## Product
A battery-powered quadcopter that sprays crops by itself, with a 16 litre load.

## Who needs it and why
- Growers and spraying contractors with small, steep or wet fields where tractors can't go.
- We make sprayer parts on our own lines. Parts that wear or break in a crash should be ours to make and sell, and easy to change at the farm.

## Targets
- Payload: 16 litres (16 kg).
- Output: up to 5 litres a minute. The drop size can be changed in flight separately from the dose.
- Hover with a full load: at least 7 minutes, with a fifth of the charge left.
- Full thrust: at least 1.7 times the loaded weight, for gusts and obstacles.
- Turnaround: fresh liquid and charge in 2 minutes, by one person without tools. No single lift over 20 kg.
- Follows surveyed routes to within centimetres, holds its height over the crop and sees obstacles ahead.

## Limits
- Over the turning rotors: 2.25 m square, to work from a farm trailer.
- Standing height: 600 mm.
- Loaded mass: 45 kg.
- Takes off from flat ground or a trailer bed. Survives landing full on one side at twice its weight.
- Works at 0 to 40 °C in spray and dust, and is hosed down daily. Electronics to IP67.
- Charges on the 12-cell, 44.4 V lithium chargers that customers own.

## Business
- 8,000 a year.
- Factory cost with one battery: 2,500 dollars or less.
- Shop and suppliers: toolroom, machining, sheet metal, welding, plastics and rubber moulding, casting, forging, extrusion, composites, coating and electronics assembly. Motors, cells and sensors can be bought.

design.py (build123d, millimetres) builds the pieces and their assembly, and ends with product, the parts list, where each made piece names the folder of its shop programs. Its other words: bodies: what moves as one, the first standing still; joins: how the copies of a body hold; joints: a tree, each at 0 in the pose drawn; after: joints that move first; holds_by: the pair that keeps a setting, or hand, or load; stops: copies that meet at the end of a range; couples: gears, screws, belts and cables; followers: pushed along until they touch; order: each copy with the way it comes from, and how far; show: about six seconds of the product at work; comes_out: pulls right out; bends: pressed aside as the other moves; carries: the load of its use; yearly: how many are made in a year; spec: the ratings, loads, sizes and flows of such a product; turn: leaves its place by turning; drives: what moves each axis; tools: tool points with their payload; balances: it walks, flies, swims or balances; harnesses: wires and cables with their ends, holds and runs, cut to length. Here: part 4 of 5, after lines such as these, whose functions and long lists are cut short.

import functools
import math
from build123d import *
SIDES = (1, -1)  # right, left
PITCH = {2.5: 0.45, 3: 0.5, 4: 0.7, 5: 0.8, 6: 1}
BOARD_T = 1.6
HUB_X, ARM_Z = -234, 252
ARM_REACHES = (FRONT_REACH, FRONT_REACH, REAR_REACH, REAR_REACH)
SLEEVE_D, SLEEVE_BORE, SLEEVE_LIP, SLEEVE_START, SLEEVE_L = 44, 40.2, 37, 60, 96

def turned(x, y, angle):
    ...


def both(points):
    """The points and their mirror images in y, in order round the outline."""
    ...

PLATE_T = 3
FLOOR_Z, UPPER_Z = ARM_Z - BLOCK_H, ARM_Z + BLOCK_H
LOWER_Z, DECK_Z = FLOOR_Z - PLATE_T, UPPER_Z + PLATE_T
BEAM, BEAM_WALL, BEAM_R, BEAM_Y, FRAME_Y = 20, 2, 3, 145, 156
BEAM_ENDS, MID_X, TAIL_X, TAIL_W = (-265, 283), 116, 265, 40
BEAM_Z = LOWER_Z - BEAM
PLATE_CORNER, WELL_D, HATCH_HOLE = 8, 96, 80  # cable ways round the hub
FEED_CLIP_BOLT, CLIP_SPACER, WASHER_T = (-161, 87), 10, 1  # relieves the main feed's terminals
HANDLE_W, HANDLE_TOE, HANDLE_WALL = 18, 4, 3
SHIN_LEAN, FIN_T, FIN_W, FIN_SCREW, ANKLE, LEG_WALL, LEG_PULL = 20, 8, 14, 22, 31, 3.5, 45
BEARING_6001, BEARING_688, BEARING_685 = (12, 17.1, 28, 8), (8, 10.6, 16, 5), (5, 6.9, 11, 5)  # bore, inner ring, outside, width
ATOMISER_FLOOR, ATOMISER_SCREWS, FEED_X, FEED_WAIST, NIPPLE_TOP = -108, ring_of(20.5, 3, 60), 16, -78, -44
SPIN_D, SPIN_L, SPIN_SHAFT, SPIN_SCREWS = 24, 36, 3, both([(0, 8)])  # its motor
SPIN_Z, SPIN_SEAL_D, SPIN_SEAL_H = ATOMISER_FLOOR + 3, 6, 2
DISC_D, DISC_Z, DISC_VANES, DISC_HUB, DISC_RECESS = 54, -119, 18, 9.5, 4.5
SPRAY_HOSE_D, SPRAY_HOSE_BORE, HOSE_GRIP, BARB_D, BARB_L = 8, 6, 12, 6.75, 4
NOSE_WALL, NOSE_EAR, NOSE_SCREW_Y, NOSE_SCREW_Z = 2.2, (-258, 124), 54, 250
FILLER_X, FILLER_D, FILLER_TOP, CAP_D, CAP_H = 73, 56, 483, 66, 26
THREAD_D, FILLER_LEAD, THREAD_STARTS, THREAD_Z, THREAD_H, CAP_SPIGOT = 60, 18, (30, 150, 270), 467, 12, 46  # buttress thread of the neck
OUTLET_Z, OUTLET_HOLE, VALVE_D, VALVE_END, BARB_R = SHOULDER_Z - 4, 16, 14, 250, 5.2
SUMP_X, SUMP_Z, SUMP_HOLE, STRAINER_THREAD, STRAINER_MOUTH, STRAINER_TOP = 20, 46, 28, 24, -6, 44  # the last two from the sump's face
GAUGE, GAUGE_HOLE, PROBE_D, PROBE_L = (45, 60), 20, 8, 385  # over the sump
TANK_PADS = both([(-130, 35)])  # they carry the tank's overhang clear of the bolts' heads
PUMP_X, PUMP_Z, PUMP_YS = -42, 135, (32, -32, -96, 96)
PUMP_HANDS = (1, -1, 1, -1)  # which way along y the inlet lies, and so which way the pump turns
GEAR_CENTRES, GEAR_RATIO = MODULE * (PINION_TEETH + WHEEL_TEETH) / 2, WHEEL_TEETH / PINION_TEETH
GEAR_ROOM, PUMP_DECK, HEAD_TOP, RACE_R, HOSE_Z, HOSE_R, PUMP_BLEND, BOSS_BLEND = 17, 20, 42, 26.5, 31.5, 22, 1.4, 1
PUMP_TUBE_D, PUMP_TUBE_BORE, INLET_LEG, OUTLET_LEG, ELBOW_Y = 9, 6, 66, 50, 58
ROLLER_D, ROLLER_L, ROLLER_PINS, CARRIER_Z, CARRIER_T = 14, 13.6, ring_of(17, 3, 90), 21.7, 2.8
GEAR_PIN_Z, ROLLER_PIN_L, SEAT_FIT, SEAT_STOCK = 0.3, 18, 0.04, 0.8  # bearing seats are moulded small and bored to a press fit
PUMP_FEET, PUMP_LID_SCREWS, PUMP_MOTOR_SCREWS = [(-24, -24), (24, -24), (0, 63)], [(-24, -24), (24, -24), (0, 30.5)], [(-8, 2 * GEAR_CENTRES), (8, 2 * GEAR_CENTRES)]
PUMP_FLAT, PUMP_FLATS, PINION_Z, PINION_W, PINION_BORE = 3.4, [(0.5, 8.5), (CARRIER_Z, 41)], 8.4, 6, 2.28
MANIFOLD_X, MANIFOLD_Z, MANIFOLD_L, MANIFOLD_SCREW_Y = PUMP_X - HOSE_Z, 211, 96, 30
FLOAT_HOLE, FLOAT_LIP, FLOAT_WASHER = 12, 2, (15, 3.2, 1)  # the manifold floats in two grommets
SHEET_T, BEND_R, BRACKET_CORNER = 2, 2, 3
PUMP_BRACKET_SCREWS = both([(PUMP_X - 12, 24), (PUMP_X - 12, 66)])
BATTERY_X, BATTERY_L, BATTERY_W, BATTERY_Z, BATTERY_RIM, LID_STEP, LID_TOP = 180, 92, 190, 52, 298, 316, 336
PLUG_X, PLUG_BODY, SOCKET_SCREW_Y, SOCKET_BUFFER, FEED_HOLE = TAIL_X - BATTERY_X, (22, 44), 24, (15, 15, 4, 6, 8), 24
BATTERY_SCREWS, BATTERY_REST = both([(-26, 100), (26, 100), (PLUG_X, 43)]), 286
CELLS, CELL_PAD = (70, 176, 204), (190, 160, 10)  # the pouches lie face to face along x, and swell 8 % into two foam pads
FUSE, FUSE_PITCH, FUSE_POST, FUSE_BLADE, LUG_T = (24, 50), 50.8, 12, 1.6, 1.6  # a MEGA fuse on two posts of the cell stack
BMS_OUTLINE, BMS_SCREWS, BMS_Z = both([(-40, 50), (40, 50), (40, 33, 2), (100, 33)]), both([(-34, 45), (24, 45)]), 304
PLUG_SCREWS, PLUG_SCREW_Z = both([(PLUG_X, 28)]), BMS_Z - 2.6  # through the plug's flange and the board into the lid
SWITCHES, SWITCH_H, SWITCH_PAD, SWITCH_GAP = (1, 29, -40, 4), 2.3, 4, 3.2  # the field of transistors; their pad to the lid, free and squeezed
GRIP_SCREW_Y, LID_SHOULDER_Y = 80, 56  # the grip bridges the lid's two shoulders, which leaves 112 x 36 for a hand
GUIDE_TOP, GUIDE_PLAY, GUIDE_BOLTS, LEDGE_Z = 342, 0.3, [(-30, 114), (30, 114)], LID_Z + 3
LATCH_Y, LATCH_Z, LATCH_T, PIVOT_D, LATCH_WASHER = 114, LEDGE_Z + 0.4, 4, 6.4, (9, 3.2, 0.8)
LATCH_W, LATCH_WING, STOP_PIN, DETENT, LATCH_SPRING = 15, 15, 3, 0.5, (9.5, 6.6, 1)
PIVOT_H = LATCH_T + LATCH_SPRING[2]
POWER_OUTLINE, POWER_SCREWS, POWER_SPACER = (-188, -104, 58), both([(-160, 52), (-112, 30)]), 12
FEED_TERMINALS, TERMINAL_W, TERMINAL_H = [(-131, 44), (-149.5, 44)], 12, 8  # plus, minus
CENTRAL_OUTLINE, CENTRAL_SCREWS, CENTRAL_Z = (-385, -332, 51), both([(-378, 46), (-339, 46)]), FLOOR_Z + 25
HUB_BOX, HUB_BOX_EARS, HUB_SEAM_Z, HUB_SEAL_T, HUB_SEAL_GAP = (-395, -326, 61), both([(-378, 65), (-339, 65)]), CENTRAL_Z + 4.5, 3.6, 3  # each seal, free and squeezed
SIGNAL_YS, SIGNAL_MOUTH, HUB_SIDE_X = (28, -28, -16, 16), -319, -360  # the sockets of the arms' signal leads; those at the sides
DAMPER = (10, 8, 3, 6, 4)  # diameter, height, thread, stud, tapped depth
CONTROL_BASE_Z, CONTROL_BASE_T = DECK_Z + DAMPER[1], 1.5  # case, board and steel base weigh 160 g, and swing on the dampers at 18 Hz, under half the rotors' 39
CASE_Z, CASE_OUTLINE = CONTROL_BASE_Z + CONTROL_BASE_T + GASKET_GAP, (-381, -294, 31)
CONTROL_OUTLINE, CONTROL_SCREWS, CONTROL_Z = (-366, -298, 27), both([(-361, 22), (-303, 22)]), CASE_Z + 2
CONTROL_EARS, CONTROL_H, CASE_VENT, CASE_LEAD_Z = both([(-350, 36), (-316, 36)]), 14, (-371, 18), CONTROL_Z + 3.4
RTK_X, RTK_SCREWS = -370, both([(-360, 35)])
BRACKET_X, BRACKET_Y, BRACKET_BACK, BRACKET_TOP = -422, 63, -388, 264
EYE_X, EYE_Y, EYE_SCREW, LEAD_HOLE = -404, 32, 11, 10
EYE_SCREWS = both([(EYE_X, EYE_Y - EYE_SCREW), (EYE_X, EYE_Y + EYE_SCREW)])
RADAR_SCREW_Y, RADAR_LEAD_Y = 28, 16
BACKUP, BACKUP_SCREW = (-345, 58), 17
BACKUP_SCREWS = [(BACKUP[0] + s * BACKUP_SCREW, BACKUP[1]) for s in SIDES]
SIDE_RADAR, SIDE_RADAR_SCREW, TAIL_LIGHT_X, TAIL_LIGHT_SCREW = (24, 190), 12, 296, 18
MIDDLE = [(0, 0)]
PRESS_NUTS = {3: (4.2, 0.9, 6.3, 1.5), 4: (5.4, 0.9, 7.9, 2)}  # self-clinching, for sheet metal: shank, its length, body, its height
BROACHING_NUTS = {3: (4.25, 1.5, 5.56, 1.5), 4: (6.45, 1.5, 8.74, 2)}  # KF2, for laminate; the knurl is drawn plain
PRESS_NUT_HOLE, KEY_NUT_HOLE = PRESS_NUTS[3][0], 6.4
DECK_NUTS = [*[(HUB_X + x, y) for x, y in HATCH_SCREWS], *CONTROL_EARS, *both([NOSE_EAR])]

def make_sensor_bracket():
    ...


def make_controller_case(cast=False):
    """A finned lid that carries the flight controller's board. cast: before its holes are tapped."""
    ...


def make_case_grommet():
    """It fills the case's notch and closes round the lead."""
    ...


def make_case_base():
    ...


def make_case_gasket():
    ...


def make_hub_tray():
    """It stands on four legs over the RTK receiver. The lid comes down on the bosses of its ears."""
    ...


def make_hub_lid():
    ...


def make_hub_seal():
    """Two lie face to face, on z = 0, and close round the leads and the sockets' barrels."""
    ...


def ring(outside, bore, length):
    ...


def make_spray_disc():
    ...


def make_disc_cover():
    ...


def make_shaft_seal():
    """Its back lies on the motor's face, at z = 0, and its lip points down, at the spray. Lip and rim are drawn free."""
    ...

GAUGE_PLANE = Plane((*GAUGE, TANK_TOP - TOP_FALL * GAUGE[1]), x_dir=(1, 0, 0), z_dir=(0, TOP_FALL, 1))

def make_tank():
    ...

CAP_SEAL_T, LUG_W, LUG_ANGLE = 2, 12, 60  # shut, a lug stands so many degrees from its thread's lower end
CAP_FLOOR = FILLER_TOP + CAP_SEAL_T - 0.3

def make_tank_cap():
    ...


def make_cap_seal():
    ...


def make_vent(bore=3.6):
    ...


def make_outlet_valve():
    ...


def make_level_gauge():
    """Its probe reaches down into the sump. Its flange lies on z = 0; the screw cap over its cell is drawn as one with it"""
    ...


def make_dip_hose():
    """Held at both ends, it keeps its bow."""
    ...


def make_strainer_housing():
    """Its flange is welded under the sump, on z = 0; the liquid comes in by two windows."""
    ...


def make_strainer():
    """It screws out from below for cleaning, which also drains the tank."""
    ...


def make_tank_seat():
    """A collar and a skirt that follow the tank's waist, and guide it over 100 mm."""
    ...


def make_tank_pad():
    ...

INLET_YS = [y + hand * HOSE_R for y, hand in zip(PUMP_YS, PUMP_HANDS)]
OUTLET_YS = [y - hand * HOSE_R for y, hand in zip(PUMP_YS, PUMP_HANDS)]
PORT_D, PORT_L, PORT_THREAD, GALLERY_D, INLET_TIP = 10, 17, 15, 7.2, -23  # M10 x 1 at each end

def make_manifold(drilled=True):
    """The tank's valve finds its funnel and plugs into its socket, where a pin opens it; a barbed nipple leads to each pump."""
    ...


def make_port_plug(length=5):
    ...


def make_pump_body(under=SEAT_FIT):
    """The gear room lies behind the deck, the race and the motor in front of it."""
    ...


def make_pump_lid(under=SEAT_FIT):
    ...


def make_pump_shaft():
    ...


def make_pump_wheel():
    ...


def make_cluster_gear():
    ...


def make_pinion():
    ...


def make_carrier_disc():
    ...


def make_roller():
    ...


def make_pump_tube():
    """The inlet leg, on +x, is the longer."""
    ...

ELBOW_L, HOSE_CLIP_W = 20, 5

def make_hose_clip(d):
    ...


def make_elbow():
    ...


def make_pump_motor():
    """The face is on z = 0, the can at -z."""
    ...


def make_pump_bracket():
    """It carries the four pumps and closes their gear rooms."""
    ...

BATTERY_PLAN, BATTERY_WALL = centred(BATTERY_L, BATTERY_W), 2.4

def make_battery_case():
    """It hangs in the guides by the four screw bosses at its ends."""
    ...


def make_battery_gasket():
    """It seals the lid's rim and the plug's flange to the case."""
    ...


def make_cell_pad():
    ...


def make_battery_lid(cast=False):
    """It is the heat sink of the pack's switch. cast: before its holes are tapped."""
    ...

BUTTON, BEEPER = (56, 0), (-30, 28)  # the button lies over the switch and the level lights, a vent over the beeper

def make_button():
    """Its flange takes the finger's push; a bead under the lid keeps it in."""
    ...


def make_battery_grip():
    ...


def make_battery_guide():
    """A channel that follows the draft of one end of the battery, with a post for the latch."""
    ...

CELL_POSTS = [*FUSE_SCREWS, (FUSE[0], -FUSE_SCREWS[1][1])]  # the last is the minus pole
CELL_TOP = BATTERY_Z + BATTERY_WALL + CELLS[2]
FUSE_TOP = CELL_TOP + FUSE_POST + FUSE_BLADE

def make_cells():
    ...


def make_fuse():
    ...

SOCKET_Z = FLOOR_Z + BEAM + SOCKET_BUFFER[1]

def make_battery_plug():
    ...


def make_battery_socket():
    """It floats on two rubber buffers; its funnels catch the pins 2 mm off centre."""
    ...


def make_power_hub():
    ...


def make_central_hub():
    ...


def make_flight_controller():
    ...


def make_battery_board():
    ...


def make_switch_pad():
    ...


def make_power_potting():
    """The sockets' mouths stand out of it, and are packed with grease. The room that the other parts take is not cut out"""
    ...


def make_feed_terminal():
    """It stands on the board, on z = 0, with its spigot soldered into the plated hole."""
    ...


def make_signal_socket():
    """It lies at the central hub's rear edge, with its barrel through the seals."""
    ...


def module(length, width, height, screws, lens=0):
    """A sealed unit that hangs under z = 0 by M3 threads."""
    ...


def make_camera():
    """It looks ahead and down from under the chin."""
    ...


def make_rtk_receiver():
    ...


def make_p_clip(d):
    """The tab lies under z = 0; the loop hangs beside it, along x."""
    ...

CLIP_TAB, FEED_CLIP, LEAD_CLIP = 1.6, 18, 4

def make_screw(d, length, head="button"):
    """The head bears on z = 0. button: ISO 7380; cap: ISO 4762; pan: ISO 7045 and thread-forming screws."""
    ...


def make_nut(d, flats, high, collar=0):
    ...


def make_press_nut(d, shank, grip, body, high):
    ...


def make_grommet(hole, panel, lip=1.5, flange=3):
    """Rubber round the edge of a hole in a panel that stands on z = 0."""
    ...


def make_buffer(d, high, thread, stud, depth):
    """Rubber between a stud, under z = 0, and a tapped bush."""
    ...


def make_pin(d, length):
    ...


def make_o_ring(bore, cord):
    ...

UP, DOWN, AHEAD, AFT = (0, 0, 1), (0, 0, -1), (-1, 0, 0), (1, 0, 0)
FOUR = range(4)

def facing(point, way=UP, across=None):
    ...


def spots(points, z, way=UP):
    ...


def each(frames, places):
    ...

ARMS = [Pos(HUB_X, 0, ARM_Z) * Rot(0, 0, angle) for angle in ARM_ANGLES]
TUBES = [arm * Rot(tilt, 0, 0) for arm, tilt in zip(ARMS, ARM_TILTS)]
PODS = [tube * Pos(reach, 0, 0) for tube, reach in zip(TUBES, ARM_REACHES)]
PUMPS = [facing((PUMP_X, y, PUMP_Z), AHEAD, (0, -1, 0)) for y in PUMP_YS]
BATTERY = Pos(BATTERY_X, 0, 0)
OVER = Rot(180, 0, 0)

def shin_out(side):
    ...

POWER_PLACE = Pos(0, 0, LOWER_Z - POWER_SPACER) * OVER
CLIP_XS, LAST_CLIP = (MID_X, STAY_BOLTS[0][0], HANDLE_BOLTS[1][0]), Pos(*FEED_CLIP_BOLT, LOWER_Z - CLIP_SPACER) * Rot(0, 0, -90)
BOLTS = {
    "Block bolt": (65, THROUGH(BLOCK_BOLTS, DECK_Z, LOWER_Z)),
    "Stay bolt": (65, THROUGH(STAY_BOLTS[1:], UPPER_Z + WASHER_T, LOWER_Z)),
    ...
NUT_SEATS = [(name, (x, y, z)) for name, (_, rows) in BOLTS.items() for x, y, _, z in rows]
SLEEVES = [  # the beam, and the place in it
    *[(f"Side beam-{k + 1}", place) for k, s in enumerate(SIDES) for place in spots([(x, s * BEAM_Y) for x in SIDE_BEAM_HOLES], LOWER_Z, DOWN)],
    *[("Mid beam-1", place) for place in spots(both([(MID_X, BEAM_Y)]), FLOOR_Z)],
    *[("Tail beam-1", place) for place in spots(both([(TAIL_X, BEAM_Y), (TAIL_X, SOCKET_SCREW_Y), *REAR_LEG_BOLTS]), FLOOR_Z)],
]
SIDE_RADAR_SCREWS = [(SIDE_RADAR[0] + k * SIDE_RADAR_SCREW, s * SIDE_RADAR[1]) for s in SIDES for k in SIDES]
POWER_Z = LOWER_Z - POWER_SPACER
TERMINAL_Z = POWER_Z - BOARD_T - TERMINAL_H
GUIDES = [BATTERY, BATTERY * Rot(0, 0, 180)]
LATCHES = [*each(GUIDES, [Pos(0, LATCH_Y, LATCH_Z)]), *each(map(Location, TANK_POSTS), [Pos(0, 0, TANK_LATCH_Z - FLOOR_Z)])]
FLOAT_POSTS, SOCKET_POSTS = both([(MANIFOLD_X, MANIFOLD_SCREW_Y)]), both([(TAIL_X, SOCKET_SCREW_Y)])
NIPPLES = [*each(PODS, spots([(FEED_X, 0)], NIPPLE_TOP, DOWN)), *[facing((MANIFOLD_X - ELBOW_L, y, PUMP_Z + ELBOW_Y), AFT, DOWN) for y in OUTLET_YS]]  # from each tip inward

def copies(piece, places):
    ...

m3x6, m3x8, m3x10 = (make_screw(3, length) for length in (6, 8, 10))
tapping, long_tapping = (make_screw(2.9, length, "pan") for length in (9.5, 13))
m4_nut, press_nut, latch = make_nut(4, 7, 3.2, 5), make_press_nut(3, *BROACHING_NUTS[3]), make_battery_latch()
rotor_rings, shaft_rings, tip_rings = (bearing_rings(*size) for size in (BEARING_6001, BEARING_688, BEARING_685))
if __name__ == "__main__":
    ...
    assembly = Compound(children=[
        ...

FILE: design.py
        *copies(m3x6, each(PODS, spots(SPIN_SCREWS, ATOMISER_FLOOR, DOWN))),  # Atomiser motor screw
        *copies(make_shaft_seal(), each(PODS, [Pos(0, 0, SPIN_Z)])),  # Shaft seal
        *copies(make_spray_disc(), PODS),  # Spray disc
        *copies(make_disc_cover(), PODS),  # Disc cover
        *copies(make_nut(3, 5.5, 2.4, 4), each(PODS, spots(MIDDLE, DISC_Z + DISC_RECESS, DOWN))),  # Disc nut
        make_tank(),  # Tank-1
        Pos(FILLER_X, 0, CAP_FLOOR) * make_tank_cap(),  # Tank cap-1
        Pos(FILLER_X, 0, CAP_FLOOR - CAP_SEAL_T) * make_cap_seal(),  # Cap seal-1
        Pos(FILLER_X, 0, CAP_FLOOR) * make_vent(),  # Vent-1
        BATTERY * Pos(*BEEPER, LID_STEP - 2.5) * make_vent(2),  # Battery vent-1
        Pos(MANIFOLD_X, 0, 0) * make_outlet_valve(),  # Outlet valve-1
        Pos(MANIFOLD_X, 0, VALVE_END + 6) * make_o_ring(11, 2),  # Valve O-ring-1
        Location(GAUGE_PLANE) * make_level_gauge(),  # Level gauge-1
        make_dip_hose(),  # Dip hose-1
        Pos(SUMP_X, 0, SUMP_Z) * make_strainer_housing(),  # Strainer housing-1
        Pos(SUMP_X, 0, SUMP_Z) * make_strainer(),  # Strainer-1
        make_tank_seat(),  # Tank cradle-1
        *copies(make_tank_pad(), spots(TANK_PADS, DECK_Z)),  # Tank pad
        *copies(latch, LATCHES[2:]),  # Tank latch
        Pos(MANIFOLD_X, 0, MANIFOLD_Z) * make_manifold(),  # Manifold-1
        *copies(make_grommet(FLOAT_HOLE, PLATE_T, FLOAT_LIP, (FLOAT_WASHER[0] - FLOAT_HOLE) / 2), spots(FLOAT_POSTS, LOWER_Z)),  # Manifold grommet
        *copies(ring(*FLOAT_WASHER), spots(FLOAT_POSTS, FLOOR_Z + FLOAT_LIP)),  # Manifold washer
        *copies(tapping, spots(FLOAT_POSTS, FLOOR_Z + FLOAT_LIP + FLOAT_WASHER[2])),  # Manifold screw
        facing((MANIFOLD_X, MANIFOLD_L, MANIFOLD_Z), (0, 1, 0), AFT) * make_port_plug(),  # Manifold plug-1
        facing((MANIFOLD_X, -MANIFOLD_L, MANIFOLD_Z), (0, -1, 0), AFT) * make_port_plug(14),  # Liquid sensor-1
        make_pump_bracket(),  # Pump bracket-1
        *copies(make_screw(4, 8), spots(PUMP_BRACKET_SCREWS, FLOOR_Z)),  # Pump bracket screw
        *copies(make_press_nut(4, *PRESS_NUTS[4]), spots(PUMP_BRACKET_SCREWS, LOWER_Z - SHEET_T, DOWN)),  # Pump bracket nut
        *copies(make_pump_body(), PUMPS),  # Pump body
        *copies(tapping, each(PUMPS, spots(PUMP_FEET, -SHEET_T, DOWN))),  # Pump screw
        *copies(make_pump_lid(), PUMPS),  # Pump lid
        *copies(tapping, each(PUMPS, spots(PUMP_LID_SCREWS, HEAD_TOP + 2.5))),  # Pump lid screw
        *copies(make_pump_shaft(), PUMPS),  # Pump shaft
        *copies(shaft_rings[0], each(PUMPS, [Pos(0, 0, PUMP_DECK - BEARING_688[3])])),  # Pump bearing inner
        *copies(shaft_rings[1], each(PUMPS, [Pos(0, 0, PUMP_DECK - BEARING_688[3])])),  # Pump bearing outer
        *copies(tip_rings[0], each(PUMPS, [Pos(0, 0, HEAD_TOP)])),  # Lid bearing inner
        *copies(tip_rings[1], each(PUMPS, [Pos(0, 0, HEAD_TOP)])),  # Lid bearing outer
        *copies(make_pump_wheel(), PUMPS),  # Pump gear
        *copies(make_cluster_gear(), each(PUMPS, [Pos(0, GEAR_CENTRES, 0)])),  # Cluster gear
        *copies(make_pin(3, 20), each(PUMPS, [Pos(0, GEAR_CENTRES, GEAR_PIN_Z)])),  # Gear pin
        *copies(make_pinion(), each(PUMPS, [Pos(0, 2 * GEAR_CENTRES, PINION_Z)])),  # Pinion
        *copies(make_pump_motor(), each(PUMPS, [Pos(0, 2 * GEAR_CENTRES, PUMP_DECK) * OVER])),  # Pump motor
        *copies(make_pin(2.3, 14.9), each(PUMPS, [Pos(0, 2 * GEAR_CENTRES, PUMP_DECK - 12)])),  # Pump motor shaft
        *copies(make_screw(2.5, 6, "pan"), each(PUMPS, spots(PUMP_MOTOR_SCREWS, GEAR_ROOM, DOWN))),  # Pump motor screw
        *copies(make_carrier_disc(), each(PUMPS, [Pos(0, 0, CARRIER_Z), Pos(0, 0, 2 * HOSE_Z - CARRIER_Z) * Rot(0, 180, 0)])),  # Carrier disc
        *copies(make_pin(4, ROLLER_PIN_L), each(PUMPS, spots(ROLLER_PINS, HOSE_Z - ROLLER_PIN_L / 2))),  # Roller pin
        *copies(make_roller(), each(PUMPS, spots(ROLLER_PINS, HOSE_Z))),  # Roller
        *copies(make_pump_tube(), [pump * Pos(0, 0, HOSE_Z) * Rot(0, 90 + 90 * hand, 0) for pump, hand in zip(PUMPS, PUMP_HANDS)]),  # Pump tube
        *copies(make_elbow(), spots([(MANIFOLD_X, y) for y in OUTLET_YS], PUMP_Z + ELBOW_Y)),  # Hose elbow
        *copies(make_hose_clip(PUMP_TUBE_D), [Pos(MANIFOLD_X, ys[k], PUMP_Z + end - HOSE_CLIP_W - 1.5) for k in FOUR for ys, end in ((INLET_YS, INLET_LEG), (OUTLET_YS, OUTLET_LEG))]),  # Hose clip
        *copies(ring(SPRAY_HOSE_D, SPRAY_HOSE_BORE, HOSE_GRIP), NIPPLES),  # Spray hose end
        *copies(make_hose_clip(SPRAY_HOSE_D), each(NIPPLES, [Pos(0, 0, BARB_L + 1)])),  # Spray hose clip
        BATTERY * make_battery_case(),  # Battery case-1
        BATTERY * make_battery_lid(),  # Battery lid-1
        BATTERY * Pos(0, 0, BATTERY_RIM) * make_battery_gasket(),  # Battery gasket-1
        *copies(long_tapping, each([BATTERY], spots(BATTERY_SCREWS, LEDGE_Z))),  # Battery screw
        *copies(make_screw(4, 12), each([BATTERY], spots(both([(0, GRIP_SCREW_Y)]), LID_TOP + HANDLE_TOE))),  # Grip screw
        facing((BATTERY_X, 0, LID_TOP), AHEAD, (0, -1, 0)) * make_battery_grip(),  # Battery grip-1
        BATTERY * Pos(*BUTTON, 0) * make_button(),  # Battery button-1
        BATTERY * Pos(0, 0, BATTERY_Z + BATTERY_WALL) * make_cells(),  # Cell stack-1
        *copies(make_cell_pad(), [facing((BATTERY_X + s * CELLS[0] / 2, 0, CELL_TOP - CELLS[2] / 2), (s, 0, 0), UP) for s in SIDES]),  # Cell pad
        BATTERY * Pos(*FUSE, CELL_TOP + FUSE_POST) * make_fuse(),  # Pack fuse-1
        *copies(make_screw(6, 10), [BATTERY * Pos(*post, z) for post, z in zip(CELL_POSTS, (FUSE_TOP, FUSE_TOP + LUG_T, CELL_TOP + FUSE_POST + LUG_T))]),  # Fuse screw
        BATTERY * Pos(0, 0, BMS_Z) * make_battery_board(),  # Battery board-1
        BATTERY * Pos(0, 0, BMS_Z + BOARD_T + SWITCH_H) * make_switch_pad(),  # Switch pad-1
        *copies(m3x8, each([BATTERY], spots(BMS_SCREWS, BMS_Z, DOWN))),  # Battery board screw
        *copies(m3x10, each([BATTERY], spots(PLUG_SCREWS, PLUG_SCREW_Z, DOWN))),  # Plug screw
        Pos(TAIL_X, 0, 0) * make_battery_plug(),  # Battery plug-1
        Pos(TAIL_X, 0, 0) * make_battery_socket(),  # Battery socket-1
        *copies(make_buffer(*SOCKET_BUFFER), spots(SOCKET_POSTS, SOCKET_Z, DOWN)),  # Socket buffer
        *copies(make_screw(4, 30), spots(SOCKET_POSTS, LOWER_Z, DOWN)),  # Socket screw
        *copies(make_battery_guide(), GUIDES),  # Battery guide
        *copies(latch, LATCHES[:2]),  # Battery latch
        *copies(ring(*LATCH_SPRING), each(LATCHES, [Pos(0, 0, LATCH_T)])),  # Latch wave washer
        *copies(ring(*LATCH_WASHER), each(LATCHES, [Pos(0, 0, PIVOT_H)])),  # Latch washer
        *copies(tapping, each(LATCHES, [Pos(0, 0, PIVOT_H + LATCH_WASHER[2])])),  # Latch screw
        POWER_PLACE * make_power_hub(),  # Power hub-1
        POWER_PLACE * make_power_potting(),  # Power hub potting-1
        *copies(make_feed_terminal(), spots(FEED_TERMINALS, POWER_Z - BOARD_T, DOWN)),  # Feed terminal
        *copies(make_screw(6, 8), spots(FEED_TERMINALS, TERMINAL_Z - LUG_T, DOWN)),  # Terminal screw
        *copies(make_nut(3, 5.5, POWER_SPACER), spots(POWER_SCREWS, POWER_Z)),  # Power hub spacer
        *copies(m3x8, spots(POWER_SCREWS, FLOOR_Z)),  # Spacer screw
        *copies(m3x6, spots(POWER_SCREWS, POWER_Z - BOARD_T, DOWN)),  # Power hub screw
        Pos(0, 0, CENTRAL_Z) * make_central_hub(),  # Central hub-1
        *copies(make_signal_socket(), [Pos(0, y, 0) for y in SIGNAL_YS]),  # Signal socket
        make_hub_tray(),  # Hub tray-1
        make_hub_lid(),  # Hub lid-1
        *copies(make_hub_seal(), [Pos(0, 0, HUB_SEAM_Z) * half for half in (OVER, Pos())]),  # Hub seal
        *copies(long_tapping, spots(CENTRAL_SCREWS, LOWER_Z, DOWN)),  # Hub tray screw
        *copies(tapping, spots(HUB_BOX_EARS, HUB_SEAM_Z + HUB_SEAL_GAP + 2.5)),  # Hub lid screw
        *copies(tapping, spots(CENTRAL_SCREWS, CENTRAL_Z + BOARD_T)),  # Central hub screw
        Pos(0, 0, CONTROL_Z) * make_flight_controller(),  # Flight controller-1
        make_controller_case(),  # Flight controller case-1

        *copies(m3x6, spots(CONTROL_SCREWS, CONTROL_Z, DOWN)),  # Flight controller screw
        make_case_grommet(),  # Case grommet-1
        Pos(*CASE_VENT, CASE_Z + CONTROL_H - 2.5) * make_vent(2),  # Case vent-1
        Pos(0, 0, CONTROL_BASE_Z + CONTROL_BASE_T) * make_case_gasket(),  # Case gasket-1
        Pos(0, 0, CONTROL_BASE_Z) * make_case_base(),  # Case base-1
        *copies(make_buffer(*DAMPER), spots(CONTROL_EARS, DECK_Z)),  # Case damper
        *copies(m3x8, spots(CONTROL_EARS, CASE_Z + 2.5)),  # Case screw
        facing((*BACKUP, DECK_Z), DOWN, AFT) * module(50, 16, 20, [(s * BACKUP_SCREW, 0) for s in SIDES]),  # Backup supply-1
        *copies(m3x8, spots(BACKUP_SCREWS, UPPER_Z, DOWN)),  # Backup screw
        Pos(RTK_X, 0, FLOOR_Z) * make_rtk_receiver(),  # RTK receiver-1
        Pos(RTK_SCREWS[0][0], 0, LOWER_Z) * module(40, 80, 26, [(0, y) for _, y in RTK_SCREWS], 26),  # Terrain radar-1
        *copies(m3x10, [*spots(RTK_SCREWS, FLOOR_Z + 2), *spots(EYE_SCREWS, FLOOR_Z)]),  # Sensor screw
        make_sensor_bracket(),  # Sensor bracket-1
        *copies(make_press_nut(3, *PRESS_NUTS[3]), [facing((BRACKET_X + SHEET_T, s * NOSE_SCREW_Y, NOSE_SCREW_Z), AFT) for s in SIDES]),  # Bracket press nut
        facing((BRACKET_X, 0, NOSE_SCREW_Z), AFT, UP) * module(30, 72, 16, both([(0, RADAR_SCREW_Y)])),  # Front radar-1
        Pos(EYE_X, EYE_Y, LOWER_Z - SHEET_T) * make_camera(),  # Camera-1
        Pos(EYE_X, -EYE_Y, LOWER_Z - SHEET_T) * module(20, 32, 36, both([(0, EYE_SCREW)]), 15),  # Searchlight-1
        *copies(module(46, 26, 42, [(s * SIDE_RADAR_SCREW, 0) for s in SIDES]), spots(both([SIDE_RADAR]), LOWER_Z)),  # Side radar
        Pos(TAIL_LIGHT_X, 0, LOWER_Z) * module(14, 50, 14, both([(0, TAIL_LIGHT_SCREW)])),  # Tail light-1
        *copies(m3x8, spots([*SIDE_RADAR_SCREWS, *both([(TAIL_LIGHT_X, TAIL_LIGHT_SCREW)])], FLOOR_Z)),  # Module screw
        *copies(m3x6, [facing((BRACKET_X + SHEET_T, s * RADAR_SCREW_Y, NOSE_SCREW_Z), AFT) for s in SIDES]),  # Radar screw
        *copies(make_p_clip(FEED_CLIP), [*[Pos(x, BEAM_Y, BEAM_Z) for x in CLIP_XS], LAST_CLIP]),  # Feed clip
        LAST_CLIP * ring(10, 5.3, CLIP_SPACER),  # Clip spacer-1
        Pos(HUB_X, 0, LOWER_Z) * make_grommet(WELL_D, PLATE_T),  # Well grommet-1
        Pos(TAIL_X, 0, LOWER_Z) * make_grommet(FEED_HOLE, PLATE_T + BEAM_WALL),  # Feed grommet-1
        *copies(make_p_clip(LEAD_CLIP), [Pos(x, -BEAM_Y, BEAM_Z) * Rot(0, 0, 180) for x in CLIP_XS]),  # Lead clip
    ])


# ---------------------------------------------------------------- the product
def point(frame, x, y, z):
    return [round(v, 4) for v in (frame * Pos(x, y, z)).position]


def way(frame, x, y, z):
    return [round(v, 6) for v in (frame * Pos(x, y, z)).position - frame.position]


def some(name, count=1, unit=0):
    """The names of the copies that belong to one unit, of count each."""
    return [f"{name}-{unit * count + k + 1}" for k in range(count)]


def one(name, unit=0):
    return f"{name}-{unit + 1}"


def put(names, source=None, travel=60, **more):
    return {"put": [names] if isinstance(names, str) else names, **({"from": list(source), "travel": travel} if source else {}), **more}


def nuts(*names):
    return [one("Frame nut", k) for k, (name, _) in enumerate(NUT_SEATS) if name in names]


def all_bolts(*names):
    return [copy for name in names for copy in some(name, len(BOLTS[name][1]))]


def tapped(d, points, z0, z1, male=False, pitch=None):
    return [{"male": male, "d": d, "pitch": pitch or PITCH[d], "from": [x, y, z0], "to": [x, y, z1]} for x, y in points]


def unit(name, material, finish, grams, threads=(), **more):
    return {"bought": name, "material": material, "finish": finish, "grams": grams, **({"threads": threads} if threads else {}), **more}


BLACK, RED, CREAM, GREY, CARBON, DARK = "#1d1e20 plastic", "#d8262a plastic", "#efe6c8 plastic", "#8b919c plastic", "#17181a plastic", "#222326 paint"
NYLON, LAMINATE, ACETAL, DIE_CAST, SHEET = "PA6-GF30", "phenolic laminate", "acetal (POM)", "aluminium A380", "aluminium 5052-H32"
MADE = [
    (LAMINATE, CARBON, ["Lower plate", "Upper plate", "Side web", "Rear web", "Side beam", "Mid beam", "Tail beam", "Skid"]),
    ("carbon fibre", CARBON, ["Front arm tube", "Rear arm tube"]),  # within the wall, a glass-fibre skin of 0.2 inside and out; all cut edges are sealed with epoxy
    (NYLON, BLACK, ["Arm block", "Stay block", "Right handle", "Left handle", "Front right leg", "Front left leg", "Rear right leg", "Rear left leg", "Foot", "Aerial clamp", "Propeller CCW", "Propeller CW",
                    "Atomiser shell", "Tank cradle", "Pump body", "Pump lid", "Carrier disc", "Battery guide", "Battery latch"]),
    ("PC-ABS", RED, ["Nose", "Pod top", "Pod bowl"]),
    ("PC-ABS", BLACK, ["Hatch", "Belly cover", "Bumper", "Hub tray", "Hub lid"]),
    ("PC-ABS V0", BLACK, ["Battery case"]),
    (DIE_CAST, "#8b919c paint", ["Battery lid"]),
    (NYLON, GREY, ["Battery grip"]),
    ("PC", "clear", ["Spray light lens"]),
    (ACETAL, "#3a3c40 plastic", ["Spray disc", "Disc cover"]),
    (ACETAL, "white plastic", ["Cluster gear", "Roller"]),
    ("PA6", "white plastic", ["Pump gear"]),
    ("HDPE", CREAM, ["Tank"]),
    ("PP", "#f4f2ea plastic", ["Tank cap"]),
    ("PP", BLACK, ["Manifold"]),
    ("rubber EPDM", "black rubber", ["Hatch gasket", "Battery gasket", "Case gasket"]),
    ("silicone", "black rubber", ["Hub seal", "Case grommet"]),
    ("foam", "#3a3c40 plastic", ["Cell pad"]),
    ("stainless steel 304", "stainless steel", ["Case base"]),
    ("rubber FKM", "black rubber", ["Cap seal"]),
    ("silicone", "#c9ccd0 plastic", ["Battery button"]),
    (DIE_CAST, "aluminium", ["Flight controller case"]),
    (DIE_CAST, DARK, ["Motor mount", "Mount cap", "Motor base"]),
    (DIE_CAST, "#d8262a paint", ["Motor bell"]),
    ("aluminium 6061-T6", "aluminium", ["Root sleeve"]),
    ("aluminium 6061-T6", "black anodised aluminium", ["Handle spacer", "Beam sleeve", "Block sleeve"]),
    (SHEET, "black anodised aluminium", ["Propeller plate", "Pump bracket", "Sensor bracket"]),
    ("stainless steel 420", "stainless steel", ["Rotor shaft"]),
    ("stainless steel 303", "stainless steel", ["Pump shaft"]),
    ("copper", "copper", ["Thrust sleeve"]),
    ("brass C360", "brass", ["Pinion"]),
    ("FR4", "green plastic", ["Speed controller", "Power hub", "Central hub", "Flight controller", "Battery board"]),
]
# Screws and nuts are A2 stainless, bearings have two seals, and screws in metal threads go in with threadlocker: the sizes' names and the joins can't say so
STANDARD = {
    **{f"{'ISO4762' if length > 35 else 'ISO7380'} M5x{length}": [name for name in BOLTS if BOLTS[name][0] == length] for length, _ in BOLTS.values()},
    "ISO7040 M5": ["Frame nut"], "ISO10511 M4": ["Foot nut", "Aerial clamp nut"], "ISO10511 M3": ["Disc nut"], "ISO4035 M10x1": ["Aerial nut"],
    "CLINCH M3": ["Bracket press nut"], "CLINCH M4": ["Pump bracket nut"],
    "ISO7380 M3x6": ["Atomiser motor screw", "Power hub screw", "Radar screw", "Flight controller screw"],
    "ISO7380 M3x8": ["Nose screw", "Belly screw", "Pod bowl screw", "Bumper screw", "Controller screw", "Battery board screw", "Case screw", "Module screw", "Backup screw", "Spacer screw"],
    "ISO7380 M3x10": ["Hatch screw", "Pod top screw", "Sensor screw", "Plug screw"],
    "ISO7380 M4x8": ["Pump bracket screw"], "ISO7380 M4x10": ["Key screw"], "ISO7380 M4x12": ["Grip screw"], "ISO7380 M4x20": ["Foot screw"], "ISO7380 M4x30": ["Socket screw"],
    "ISO4762 M4x10": ["Motor screw"], "ISO4762 M4x16": ["Aerial clamp screw", "Mount screw"], "ISO4762 M4x20": ["Propeller screw"], "ISO7045 M2.5x6": ["Pump motor screw"],
    "TAPPING 2.9x9.5": ["Atomiser screw", "Manifold screw", "Pump screw", "Pump lid screw", "Central hub screw", "Hub lid screw", "Latch screw"],
    "TAPPING 2.9x13": ["Battery screw", "Hub tray screw"], "ISO7380 M6x8": ["Terminal screw"], "ISO7380 M6x10": ["Fuse screw"],
    "ISO7089 M4": ["Foot washer"], "ISO7089 M5": ["Leg washer", "Stay washer"], "ISO2338 3x20": ["Gear pin"], "ISO2338 4x18": ["Roller pin"],
    "BEARING 6001": ["Rotor bearing inner", "Rotor bearing outer"], "BEARING 688": ["Pump bearing inner", "Pump bearing outer"], "BEARING 685": ["Lid bearing inner", "Lid bearing outer"],
}
ROTOR_SET = "frameless brushless outrunner motor 8228, stator and magnet ring, 85 KV, 44.4 V, 46 A, 80 A peak"
SPIN_MOTOR = "sealed brushless motor 2436 with built-in driver and speed signal, 48 V 30 W, 16000 rpm, shaft 3 with flat and M3 end, with lead"
PUMP_MOTOR = "sealed reversible brushless motor 3238 with built-in driver, direction input and speed signal, 24 V 28 W, 0.03 N m at 6800 rpm, with lead"
STRAINER = "bulkhead suction strainer with weld flange, barb 10 and a screw-out 50 mesh screen, M24x1.5 with sealing face"
RESIN = "clear two-part polyurethane potting resin"
BOUGHT = {
    "Shaft seal": unit("rotary lip seal VC 3 x 6 x 2, springless, greased, FKM", "rubber FKM", "black rubber", 0.07),
    "Valve O-ring": {"bought": "ORING 11x2", "material": "rubber FKM"},
    "Stator": unit(ROTOR_SET, "steel", "copper", 730),
    "Magnet ring": unit(ROTOR_SET, "steel", "steel", 260),
    **{name: unit(f"broaching nut KF2-M{d} for laminate, knurled shank, hole {hole}", "stainless steel", "stainless steel", grams, tapped(d, MIDDLE, -BROACHING_NUTS[d][1], BROACHING_NUTS[d][3]))
       for name, d, hole, grams in (("Deck press nut", 3, PRESS_NUT_HOLE, 0.3), ("Belly press nut", 3, PRESS_NUT_HOLE, 0.3), ("Key press nut", 4, KEY_NUT_HOLE, 1))},
    "Preload spring": unit("bearing preload wave spring 12.8 x 17 x 0.25, free height 3.5, 40 N/mm", "stainless steel", "stainless steel", 0.6),
    "Phase plug": unit("sealed motor plug, 3 pins of 4 mm, 60 A, 100 A peak, 100 V, IP67", NYLON, BLACK, 7),
    "Phase socket": unit("sealed motor socket, 3 contacts of 4 mm, 60 A, 100 A peak, 100 V, IP67, board mounting", NYLON, BLACK, 6),
    "Atomiser socket": unit("M8 socket, 4 pins, 2 A 60 V, IP67, board mounting", "brass", "nickel", 3),
    "Signal socket": unit("M5 socket, 3 pins, IP67, angled, board mounting", "brass", "nickel", 2.5),
    "Feed terminal": unit("solder-in power terminal M6, 12 x 12, 200 A", "brass", "zinc steel", 8, tapped(6, MIDDLE, 0, TERMINAL_H)),
    "Controller potting": unit(RESIN, "polyurethane", "clear", 40),
    "Power hub potting": unit(RESIN, "polyurethane", "clear", 45),
    **{name: unit(sold, material, "black rubber", grams, [*tapped(thread, MIDDLE, 0, -stud, True), *tapped(thread, MIDDLE, high - depth, high)]) for name, sold, material, grams, (_, high, thread, stud, depth) in (
        ("Case damper", "silicone gel vibration damper 10 x 8 M3, stud 6 mm and tapped bush, 0.5 N/mm", "silicone", 1.5, DAMPER),
        ("Socket buffer", "rubber vibration mount 15 x 15 M4, stud 6 mm and tapped bush, 15 N/mm in shear", "rubber", 7, SOCKET_BUFFER))},
    "Tank pad": unit("stick-on rubber bumper pad, 20 across, 10 high, 50 Shore A", "rubber", "black rubber", 2.5),
    "Manifold grommet": unit("rubber grommet for a 12 mm hole, 12 x 8, 3 mm panel", "rubber", "black rubber", 1, flexible=True),
    "Manifold washer": unit("mudguard washer 3.2 x 15 x 1, stainless steel", "stainless steel", "stainless steel", 1.3),
    "Circlip": unit("shaft circlip DIN 471 12 x 1, groove 11.5 x 1.1", "spring steel", "blackened spring steel", 0.5, flexible=True),
    "Latch wave washer": unit("light wave spring 6.6 x 9.5 x 0.15, free height 2, 20 N/mm", "stainless steel", "stainless steel", 0.1, flexible=True),
    "Latch washer": unit("large or penny washer ISO7093 M3, 9 x 0.8, stainless steel", "stainless steel", "stainless steel", 0.35),
    "Thermal pad": unit("self-adhesive thermal gap pad 15 x 64 x 1.5, 6 W/mK", "rubber", "#8fa3b8 plastic", 3),
    "Switch pad": unit("self-adhesive thermal gap pad 28 x 44 x 4, 6 W/mK", "rubber", "#8fa3b8 plastic", 11),
    "Atomiser motor": unit(SPIN_MOTOR, "aluminium", "aluminium", 58, tapped(3, SPIN_SCREWS, 0, 4)),
    "Atomiser shaft": unit(SPIN_MOTOR, "stainless steel", "stainless steel", 1.3, tapped(3, MIDDLE, DISC_Z + DISC_RECESS + 1 - SPIN_Z, DISC_Z - SPIN_Z, True)),
    "Pump motor": unit(PUMP_MOTOR, "steel", "zinc steel", 85, tapped(2.5, [(x, 0) for x, _ in PUMP_MOTOR_SCREWS], 0, -3.5)),
    "Pump motor shaft": unit(PUMP_MOTOR, "steel", "steel", 0.48),
    "Pump tube": unit("peristaltic pump hose 6 x 9, chemical-resistant TPV", "TPE", "#e3dcc4 plastic", 6.5, tube=PUMP_TUBE_D, flexible=True),
    "Hose elbow": unit("barbed hose elbow 6 mm, PP", "PP", "white plastic", 1),
    "Hose clip": unit("spring band hose clip 9 x 5 x 0.5", "stainless steel", "stainless steel", 0.7, flexible=True),
    "Spray hose clip": unit("spring band hose clip 8 x 5 x 0.5", "stainless steel", "stainless steel", 0.6, flexible=True),
    "Spray hose end": unit("PU hose 8 x 6", "TPU", "#e3dcc4 plastic", 0.3, flexible=True),  # the stretch of a spray hose that lies on its nipple
    "Dip hose": unit("suction hose 10 x 13, chemical-resistant TPV", "TPE", "#e3dcc4 plastic", 21, flexible=True),
    "Strainer housing": unit(STRAINER, "HDPE", "white plastic", 12, tapped(STRAINER_THREAD, MIDDLE, STRAINER_MOUTH, 3, pitch=1.5)),
    "Strainer": unit(STRAINER, "PP", "white plastic", 7, tapped(STRAINER_THREAD, MIDDLE, STRAINER_MOUTH, 1, True, 1.5)),
    "Outlet valve": unit("self-closing valved coupling insert 14 mm with weld flange, replaceable poppet and barb 10", "HDPE", "white plastic", 9),
    "Level gauge": unit("sealed capacitive tank level sensor, sheathed probe 8 x 385, with radio and its own cell under a screw cap, weld flange", "HDPE", "white plastic", 50),
    **{name: unit("bond-in membrane vent plug 6 mm, polycarbonate", "PC", GREY, 0.5) for name in ("Battery vent", "Case vent")},
    "Vent": unit("weld-in breather plug 6 mm with an umbrella that lets air in, 8 litres a minute", "PP", "white plastic", 0.4),
    "Manifold plug": unit("screw plug M10x1 with sealing face, PP", "PP", BLACK, 1.2, tapped(PORT_D, MIDDLE, 0, -PORT_THREAD, True, 1)),
    "Liquid sensor": unit("optical liquid sensor M10x1, 12 V 0.2 W, with lead", "PP", BLACK, 6, tapped(PORT_D, MIDDLE, 0, -PORT_THREAD, True, 1)),
    "Cell stack": unit("lithium polymer pouch cells 12S, 44.4 V 18 Ah, 800 Wh, with three M6 posts, balance lead and thermistor", "aluminium", "aluminium", 5100,
                       tapped(6, CELL_POSTS, CELLS[2] + 1, CELLS[2] + FUSE_POST)),
    "Pack fuse": unit("MEGA bolt-down fuse 250 A 70 V, M6 holes 50.8 apart", "copper", "copper", 22),
    "Battery plug": unit("blind-mate battery plug 2 + 2 pins, 200 A, 350 A peak, 60 V, with sealing flange, board mounting", NYLON, BLACK, 55),
    "Battery socket": unit("blind-mate battery socket 2 + 2 pins, 200 A, 350 A peak, 60 V, with leads", NYLON, BLACK, 75, tapped(4, both([(0, SOCKET_SCREW_Y)]), SOCKET_Z, SOCKET_Z + 7.5)),
    "Power hub spacer": unit("hexagon standoff M3 x 12, tapped through", "aluminium", "aluminium", 0.6, tapped(3, MIDDLE, 0, POWER_SPACER)),
    "RTK receiver": unit("dual-aerial RTK receiver and radio module, 12 V 4 W, IP67", "aluminium", DARK, 70),
    "Backup supply": unit("supercapacitor backup supply module, 12 V 1 A, IP67", "PC", BLACK, 24, tapped(3, [(s * BACKUP_SCREW, 0) for s in SIDES], 0, -6)),
    "RTK aerial": unit("helix GNSS aerial, M10x1 stud, with feeder", "ABS", BLACK, 34, tapped(10, MIDDLE, 0, -9, True, 1)),
    "Radio aerial": unit("2.4 and 5.8 GHz aerial, M10x1 stud, with feeder", "ABS", BLACK, 14, tapped(10, MIDDLE, 0, -9, True, 1)),
    "Terrain radar": unit("terrain radar module, 12 V 2 W, IP67", "PC", BLACK, 80, tapped(3, [(0, y) for _, y in RTK_SCREWS], 0, -6)),
    "Front radar": unit("obstacle radar module 1.5 to 20 m, 30 Hz, 12 V 19 W, IP67", "PC", BLACK, 50, tapped(3, both([(0, RADAR_SCREW_Y)]), 0, -6)),
    "Side radar": unit("side radar module, 12 V 2 W, IP67", "PC", BLACK, 55, tapped(3, [(s * SIDE_RADAR_SCREW, 0) for s in SIDES], 0, -6)),
    "Camera": unit("pilot camera module, 12 V 2 W, IP67", "PC", BLACK, 45, tapped(3, both([(0, EYE_SCREW)]), 0, -6)),
    "Searchlight": unit("LED searchlight module, 12 V 5 W, IP67", "aluminium", DARK, 35, tapped(3, both([(0, EYE_SCREW)]), 0, -6)),
    "Tail light": unit("LED status light module, 12 V 1 W, IP67", "PC", "#cfe6d2 plastic", 10, tapped(3, both([(0, TAIL_LIGHT_SCREW)]), 0, -6)),
    "Feed clip": unit("vinyl-dipped steel loop clamp for a bundle of 18, M5", "steel", BLACK, 7),
    "Lead clip": unit("vinyl-dipped steel loop clamp for a cable of 4, M5", "steel", BLACK, 3),
    "Clip spacer": unit("aluminium round spacer M5 x 10, plain, outside 10", "aluminium", "aluminium", 1.5),
    "Well grommet": unit("rubber grommet for a 96 mm hole, 96 x 93, 3 mm panel", "rubber", "black rubber", 6, flexible=True),
    "Feed grommet": unit("rubber grommet for a 24 mm hole, 24 x 21, 5 mm panel", "rubber", "black rubber", 2, flexible=True),
}
TUBE_NAMES = [*some("Front arm tube", 2), *some("Rear arm tube", 2)]
PROP_NAMES = ["Propeller CCW-1", "Propeller CW-1", "Propeller CCW-2", "Propeller CW-2"]
LEG_NAMES = ["Front right leg-1", "Front left leg-1", "Rear right leg-1", "Rear left leg-1"]
LATCH_NAMES = {"latch 1": "Battery latch-1", "latch 2": "Battery latch-2", "tank latch 1": "Tank latch-1", "tank latch 2": "Tank latch-2"}
POST_NAMES = [*some("Battery guide", 2), *["Tank cradle-1"] * 2]
FRONT_LEG_NUTS = [*nuts("Hip bolt"), *nuts("Floor bolt")[:2]]


def beam_steps(name, plate_side, source):
    sleeves = [one("Beam sleeve", k) for k, (owner, _) in enumerate(SLEEVES) if owner == name]
    return [{"group": name.lower(), "steps": [put(name), put(sleeves, plate_side)]}, put("@" + name.lower(), source)]


def arm_steps(k):
    up, down, out, inward = (way(PODS[k], *v) for v in (UP, DOWN, AFT, AHEAD))
    n, several = lambda name: one(name, k), lambda name, count: some(name, count, k)
    bearing = lambda i: [several("Rotor bearing inner", 2)[i], several("Rotor bearing outer", 2)[i]]
    groups = [
        {"group": f"bell {k + 1}", "steps": [put(n("Motor bell")), put(n("Rotor shaft"), up, 80), put(n("Magnet ring"), down)]},
        {"group": f"motor {k + 1}", "steps": [put(n("Motor base")), put(bearing(0), down), put(bearing(1), up), put(n("Phase plug"), up, 80), put(n("Stator"), up),
                                              put(n("Preload spring"), up), put(f"@bell {k + 1}", up, 80), put(n("Thrust sleeve"), down), put(n("Circlip"), down)]},
        {"group": f"controller {k + 1}", "steps": [put(n("Speed controller")), put([n("Phase socket"), n("Thermal pad")], up), put(n("Atomiser socket"), down), put(n("Controller potting"), in_place="poured")]},
        {"group": f"atomiser {k + 1}", "steps": [put(n("Atomiser shell")), put(n("Shaft seal"), up, 80), put([n("Atomiser motor"), n("Atomiser shaft")], up, 90), put(several("Atomiser motor screw", 2), down),
                                                 {"group": f"disc {k + 1}", "steps": [put(n("Spray disc")), put(n("Disc cover"), up)]}, put(f"@disc {k + 1}", down), put(n("Disc nut"), down),
                                                 put(n("Pod bowl"), up), put(several("Atomiser screw", 3), up, 80), put(n("Spray hose end"), up), put(n("Spray hose clip"), up)]},
        {"group": f"bumper {k + 1}", "steps": [put(n("Bumper")), put(n("Spray light lens"), inward, 80)]},
    ]
    steps = [put(TUBE_NAMES[k]), put(n("Root sleeve"), inward, 110), put(n("Motor mount"), up), put(n("Mount cap"), down), put(several("Mount screw", 4), down),
             put(n("Pod top"), up), put(several("Pod top screw", 2), up), put(f"@motor {k + 1}", up), put(several("Motor screw", 4), down),
             put(f"@controller {k + 1}", down), put(several("Controller screw", 4), down),
             put(f"@atomiser {k + 1}", down), put(several("Pod bowl screw", 4), down), put(f"@bumper {k + 1}", out, 80), put(several("Bumper screw", 2), out)]
    if k > 1:
        for i, (kind, source, back) in enumerate((("RTK aerial", up, down), ("Radio aerial", down, up))):
            mast = 2 * (k - 2) + i
            groups.append({"group": f"mast {mast + 1}", "steps": [put(one("Aerial clamp", mast)), put(one(kind, k - 2), source), put(one("Aerial nut", mast), back)]})
            steps.append(put(f"@mast {mast + 1}", source))
        steps += [put(some("Aerial clamp screw", 2, k - 2), up), put(some("Aerial clamp nut", 2, k - 2), down)]
    sliding = {"path": [way(ARMS[k], 110, 0, 0), [0, 0, 200]]} if k > 1 else {"source": out, "travel": 160}  # a rear arm is laid into its stay first
    return [*groups, {"group": f"arm {k + 1}", "steps": steps}, put(f"@arm {k + 1}", **sliding), put(n("Key screw"), UP)]


def pump_steps(k):
    n, several = lambda name: one(name, k), lambda name, count: some(name, count, k)
    return [
        {"group": f"carrier {k + 1}", "steps": [put(several("Carrier disc", 2)[0]), put(several("Roller pin", 3), AHEAD), put(several("Roller", 3), AHEAD), put(several("Carrier disc", 2)[1], AHEAD)]},
        {"group": f"pump lid {k + 1}", "steps": [put(n("Pump lid")), put([n("Lid bearing inner"), n("Lid bearing outer")], AFT)]},
        {"group": f"pump {k + 1}", "steps": [
            put(n("Pump body")), put([n("Pump bearing inner"), n("Pump bearing outer")], AFT), put(n("Gear pin"), AFT), put(n("Pump shaft"), AFT),
            put([n("Pump motor"), n("Pump motor shaft")], AHEAD), put(several("Pump motor screw", 2), AFT), put(n("Pinion"), AFT), put(n("Cluster gear"), AFT), put(n("Pump gear"), AFT),
            put(f"@carrier {k + 1}", AHEAD), put(n("Pump tube"), in_place="threaded"), put(f"@pump lid {k + 1}", AHEAD), put(several("Pump lid screw", 3), AHEAD),
            put(several("Hose clip", 2), UP), put(n("Hose elbow"), UP), put(one("Spray hose end", k + 4), AHEAD), put(one("Spray hose clip", k + 4), AHEAD)]},
    ]


ORDER = [
    put("Lower plate-1"), put(some("Belly press nut", 4), UP), *beam_steps("Side beam-1", UP, DOWN), *beam_steps("Side beam-2", UP, DOWN), *beam_steps("Mid beam-1", DOWN, UP), *beam_steps("Tail beam-1", DOWN, UP),
    put(["Well grommet-1", "Feed grommet-1", *some("Manifold grommet", 2)], DOWN),
    {"group": "socket", "steps": [put("Battery socket-1"), put(some("Socket buffer", 2), DOWN)]}, put("@socket", UP), put(some("Socket screw", 2), DOWN),
    put([*some("Side radar", 2), "Tail light-1"], DOWN), put(some("Module screw", 6), UP),
    put([*some("Feed clip", 3), *some("Lead clip", 3)], DOWN), put(all_bolts("Beam bolt"), UP), put(nuts("Beam bolt"), DOWN),
    put("Tank cradle-1", UP, 80), put(some("Battery guide", 2), UP), put(LEG_NAMES[2:], DOWN),
    put(all_bolts("Leg bolt", "Floor bolt", "Clip bolt"), UP), put(some("Leg washer", 6)[2:], DOWN), put("Clip spacer-1", DOWN), put("Feed clip-4", DOWN),
    put([nut for nut in nuts("Leg bolt", "Floor bolt", "Clip bolt") if nut not in FRONT_LEG_NUTS], DOWN),
    {"group": "sensors", "steps": [put("Sensor bracket-1"), put(some("Bracket press nut", 2), AFT), put("Front radar-1", AHEAD), put(some("Radar screw", 2), AFT)]},
    put("@sensors", AHEAD), put(["Camera-1", "Searchlight-1", "Terrain radar-1"], DOWN), put("RTK receiver-1", UP), put(some("Sensor screw", 6), UP),
    put("Hub tray-1", UP), put(some("Hub tray screw", 4), DOWN),
    {"group": "central hub", "steps": [put("Central hub-1"), put(some("Signal socket", 4), UP)]},
    put("Hub seal-1", UP), put("@central hub", UP), put(some("Central hub screw", 4), UP), put("Hub seal-2", UP), put("Hub lid-1", UP), put(some("Hub lid screw", 4), UP),
    put(some("Power hub spacer", 4), DOWN), put(some("Spacer screw", 4), UP),
    {"group": "manifold", "steps": [put("Manifold-1"), put("Manifold plug-1", (0, 1, 0)), put("Liquid sensor-1", (0, -1, 0))]},
    put("@manifold", DOWN), put(some("Manifold washer", 2), UP), put(some("Manifold screw", 2), UP),
    *[step for k in FOUR for step in pump_steps(k)],
    {"group": "pumps", "steps": [put("Pump bracket-1"), put(some("Pump bracket nut", 4), DOWN, 130), *[step for k in FOUR for step in (put(f"@pump {k + 1}", AHEAD), put(some("Pump screw", 3, k), AFT))]]},
    put("@pumps", DOWN, 120), put(some("Pump bracket screw", 4), UP),
    # The frame is closed without its arms: pips and sleeves locate the blocks, and the bolts stay slack until the arms are in.
    put([*some("Arm block", 8), *some("Stay block", 2)], UP), put(some("Block sleeve", 20), UP), put(some("Arm block", 8, 1), UP), put([*some("Side web", 2), "Rear web-1"], UP),
    {"group": "upper plate", "steps": [put("Upper plate-1"), put([*some("Deck press nut", len(DECK_NUTS)), *some("Key press nut", 4)], DOWN), put(["Backup supply-1", *some("Tank pad", 2)], UP), put(some("Backup screw", 2), DOWN)]},
    put("@upper plate", UP), *[put(some("Handle spacer", 2, k), (0, s, 0), 80) for k, s in enumerate(SIDES)],
    put(["Right handle-1", "Left handle-1"], UP), put(all_bolts("Block bolt", "Hip bolt", "Handle bolt"), UP, 100), put(nuts("Block bolt", "Handle bolt"), DOWN),
    *[step for k in FOUR for step in arm_steps(k)],
    put(some("Stay block", 2, 1), UP), put(some("Stay washer", 4), UP), put(all_bolts("Stay bolt", "Long stay bolt"), UP, 100), put(nuts("Stay bolt", "Long stay bolt"), DOWN),
    put(LEG_NAMES[:2], DOWN), put([*some("Leg washer", 2), *some("Leg washer", 2, 3)], DOWN), put(FRONT_LEG_NUTS, DOWN),
    *[step for k, s in enumerate(SIDES) for step in (
        {"group": f"skid {k + 1}", "steps": [put(one("Skid", k)), put(one("Foot", k), AHEAD), put(one("Foot", k + 2), AFT)]},
        put(f"@skid {k + 1}", (0, s * turned(0, -1, SHIN_LEAN)[0], turned(0, -1, SHIN_LEAN)[1])),
        *[put([one(name, k), one(name, k + 2)], tuple(shin_out(s) * out)) for name, out in (("Foot screw", 1), ("Foot washer", -1), ("Foot nut", -1))])],
    {"group": "power hub", "steps": [put("Power hub-1"), put(some("Feed terminal", 2), DOWN), put("Power hub potting-1", in_place="poured")]},
    put("@power hub", DOWN), put(some("Power hub screw", 4), DOWN), put(some("Terminal screw", 2), DOWN),
    {"group": "flight controller", "steps": [put("Flight controller case-1"), put("Case vent-1", UP), put("Flight controller-1", DOWN), put("Case grommet-1", DOWN), put(some("Flight controller screw", 4), DOWN)]},
    put(some("Case damper", 4), UP), put("Case base-1", UP), put("Case gasket-1", UP), put("@flight controller", UP), put(some("Case screw", 4), UP),
    put("Hatch gasket-1", UP), put("Hatch-1", UP), put(some("Hatch screw", 4), UP),
    put("Belly cover-1", DOWN, 140), put(some("Belly screw", 4), DOWN),
    put("Nose-1", (-0.6, 0, 0.8), 200), put(some("Nose screw", 2), UP), put(some("Nose screw", 2, 1), AHEAD),
    {"group": "battery board", "steps": [put("Battery board-1"), put("Battery plug-1", DOWN)]},
    {"group": "battery lid", "steps": [put("Battery lid-1"), put("Battery button-1", UP), put("Battery vent-1", UP), put("Switch pad-1", DOWN), put("@battery board", DOWN),
                                       put([*some("Battery board screw", 4), *some("Plug screw", 2)], DOWN), put("Battery grip-1", UP), put(some("Grip screw", 2), UP)]},
    {"group": "cells", "steps": [put("Cell stack-1"), put("Cell pad-1", AFT), put("Cell pad-2", AHEAD)]},
    {"group": "battery", "steps": [put("Battery case-1"), put("@cells", UP, 260), put("Battery gasket-1", UP), put("Pack fuse-1", UP), put(some("Fuse screw", 3), UP), put("@battery lid", UP), put(some("Battery screw", 6), UP)]},
    put("@battery", UP, 300),
    {"group": "cap", "steps": [put("Tank cap-1"), put("Cap seal-1", DOWN), put("Vent-1", UP)]},
    # The hose is really drawn through both holes and pushed onto valve and strainer before their flanges are hot-plate welded
    {"group": "tank", "steps": [put("Tank-1"), put("Level gauge-1", tuple(GAUGE_PLANE.z_dir), PROBE_L + 60), put(["Outlet valve-1", "Strainer housing-1"], DOWN, 80), put("Valve O-ring-1", DOWN), put("Dip hose-1", in_place="threaded"),
                                put("Strainer-1", DOWN), put("@cap", UP, 30, lead=FILLER_LEAD, at=[FILLER_X, 0, FILLER_TOP])]},
    put(list(LATCH_NAMES.values()), UP), put(some("Latch wave washer", 4), UP), put(some("Latch washer", 4), UP), put(some("Latch screw", 4), UP),
    put("@tank", UP, 320, aside={one("Tank latch", k): [0, 10 * s, 0] for k, s in enumerate(SIDES)}),  # the latches' tongues are turned out of its way
    *[put(names, way(PODS[k], *UP)) for k in FOUR for names in (PROP_NAMES[k], one("Propeller plate", k), some("Propeller screw", 4, k))],
]


# Supply rails
#   44.4 V, 110 A hovering, 295 A for seconds: cells -> 250 A fuse -> battery board (its button switches the pack off, and with it every drive) -> battery plug and socket -> Main feed -> power hub
#   24 V 5 A and 12 V 5 A: converters on the power hub; 12 V goes on through the Hub link to the central hub, where the backup supply holds up the flight controller
#   12 V 1 A in each pod, for gate drivers, processor and spray light: a converter on the speed controller
# Rotors: the bridge of each speed controller, 46 A, 80 A peak, through phase socket, plug and Phase leads; fed by Arm power, commanded over CAN 1 (500 kbit/s) by Arm signal.
# Atomisers: built-in drivers, 44.4 V 0.7 A, by the Atomiser lead from a 2 A fuse of their own on the speed controller.
# Pumps: built-in drivers, 24 V 1.2 A, by the Pump lead from a 2 A fuse of their own on the power hub, which sets each one's speed and direction.
# Side radars, tail light and liquid sensor, behind a 1 A fuse, and battery data end on the power hub; front and terrain radar, camera, searchlight and RTK receiver on the central hub.
# Radars, tail light, battery (isolated) and RTK receiver talk over CAN 2, the searchlight is switched, and the liquid sensor gives a level.
# The tank's level gauge has its own cell and radio, so the tank lifts out with no lead.
def lead(copy, at, out, **more):
    return {"on": copy, "by": "lead", "at": list(at), "out": list(out), **more}


def lug(copy, at, out, stud, **more):
    return {**lead(copy, at, out, row=list(stud), **more), "by": "ring M6"}


def port(copy, ref, **more):
    return {"board": copy, "ref": ref, **more}


def wires(nets, size, amps):
    """Pin to pin: supply, return and nets of one letter carry the amps, the others signals."""
    colours, rows = iter(["white", "yellow", "green", "blue", "orange", "violet", "grey", "brown"] * 2), []
    for pin, net in enumerate(nets.split(), 1):
        colour = "red" if net.startswith(("+", "V_", "VBAT")) else "black" if net in ("GND", "LIGHT_RETURN") else None
        rows.append([net, *[f"{end}.{pin}" for end in "ab"], f"{size} {colour or next(colours)}", amps if colour or len(net) == 1 else 0.05])
    return rows


def loom(name, after, a, b, length, points, cover=None, **contents):
    via = ["a", length, *points, "b"]
    return {"name": name, "after": after, "ends": {"a": a, "b": b}, "runs": [{"via": via, "cover": cover} if cover else via], **contents}


def in_arm(k, y, z, end=-70):
    """A lane through an arm's tube, from the hub outward."""
    return [point(TUBES[k], r, y, z) for r in (SLEEVE_START - 6, SLEEVE_START + 40, ARM_REACHES[k] + end)]
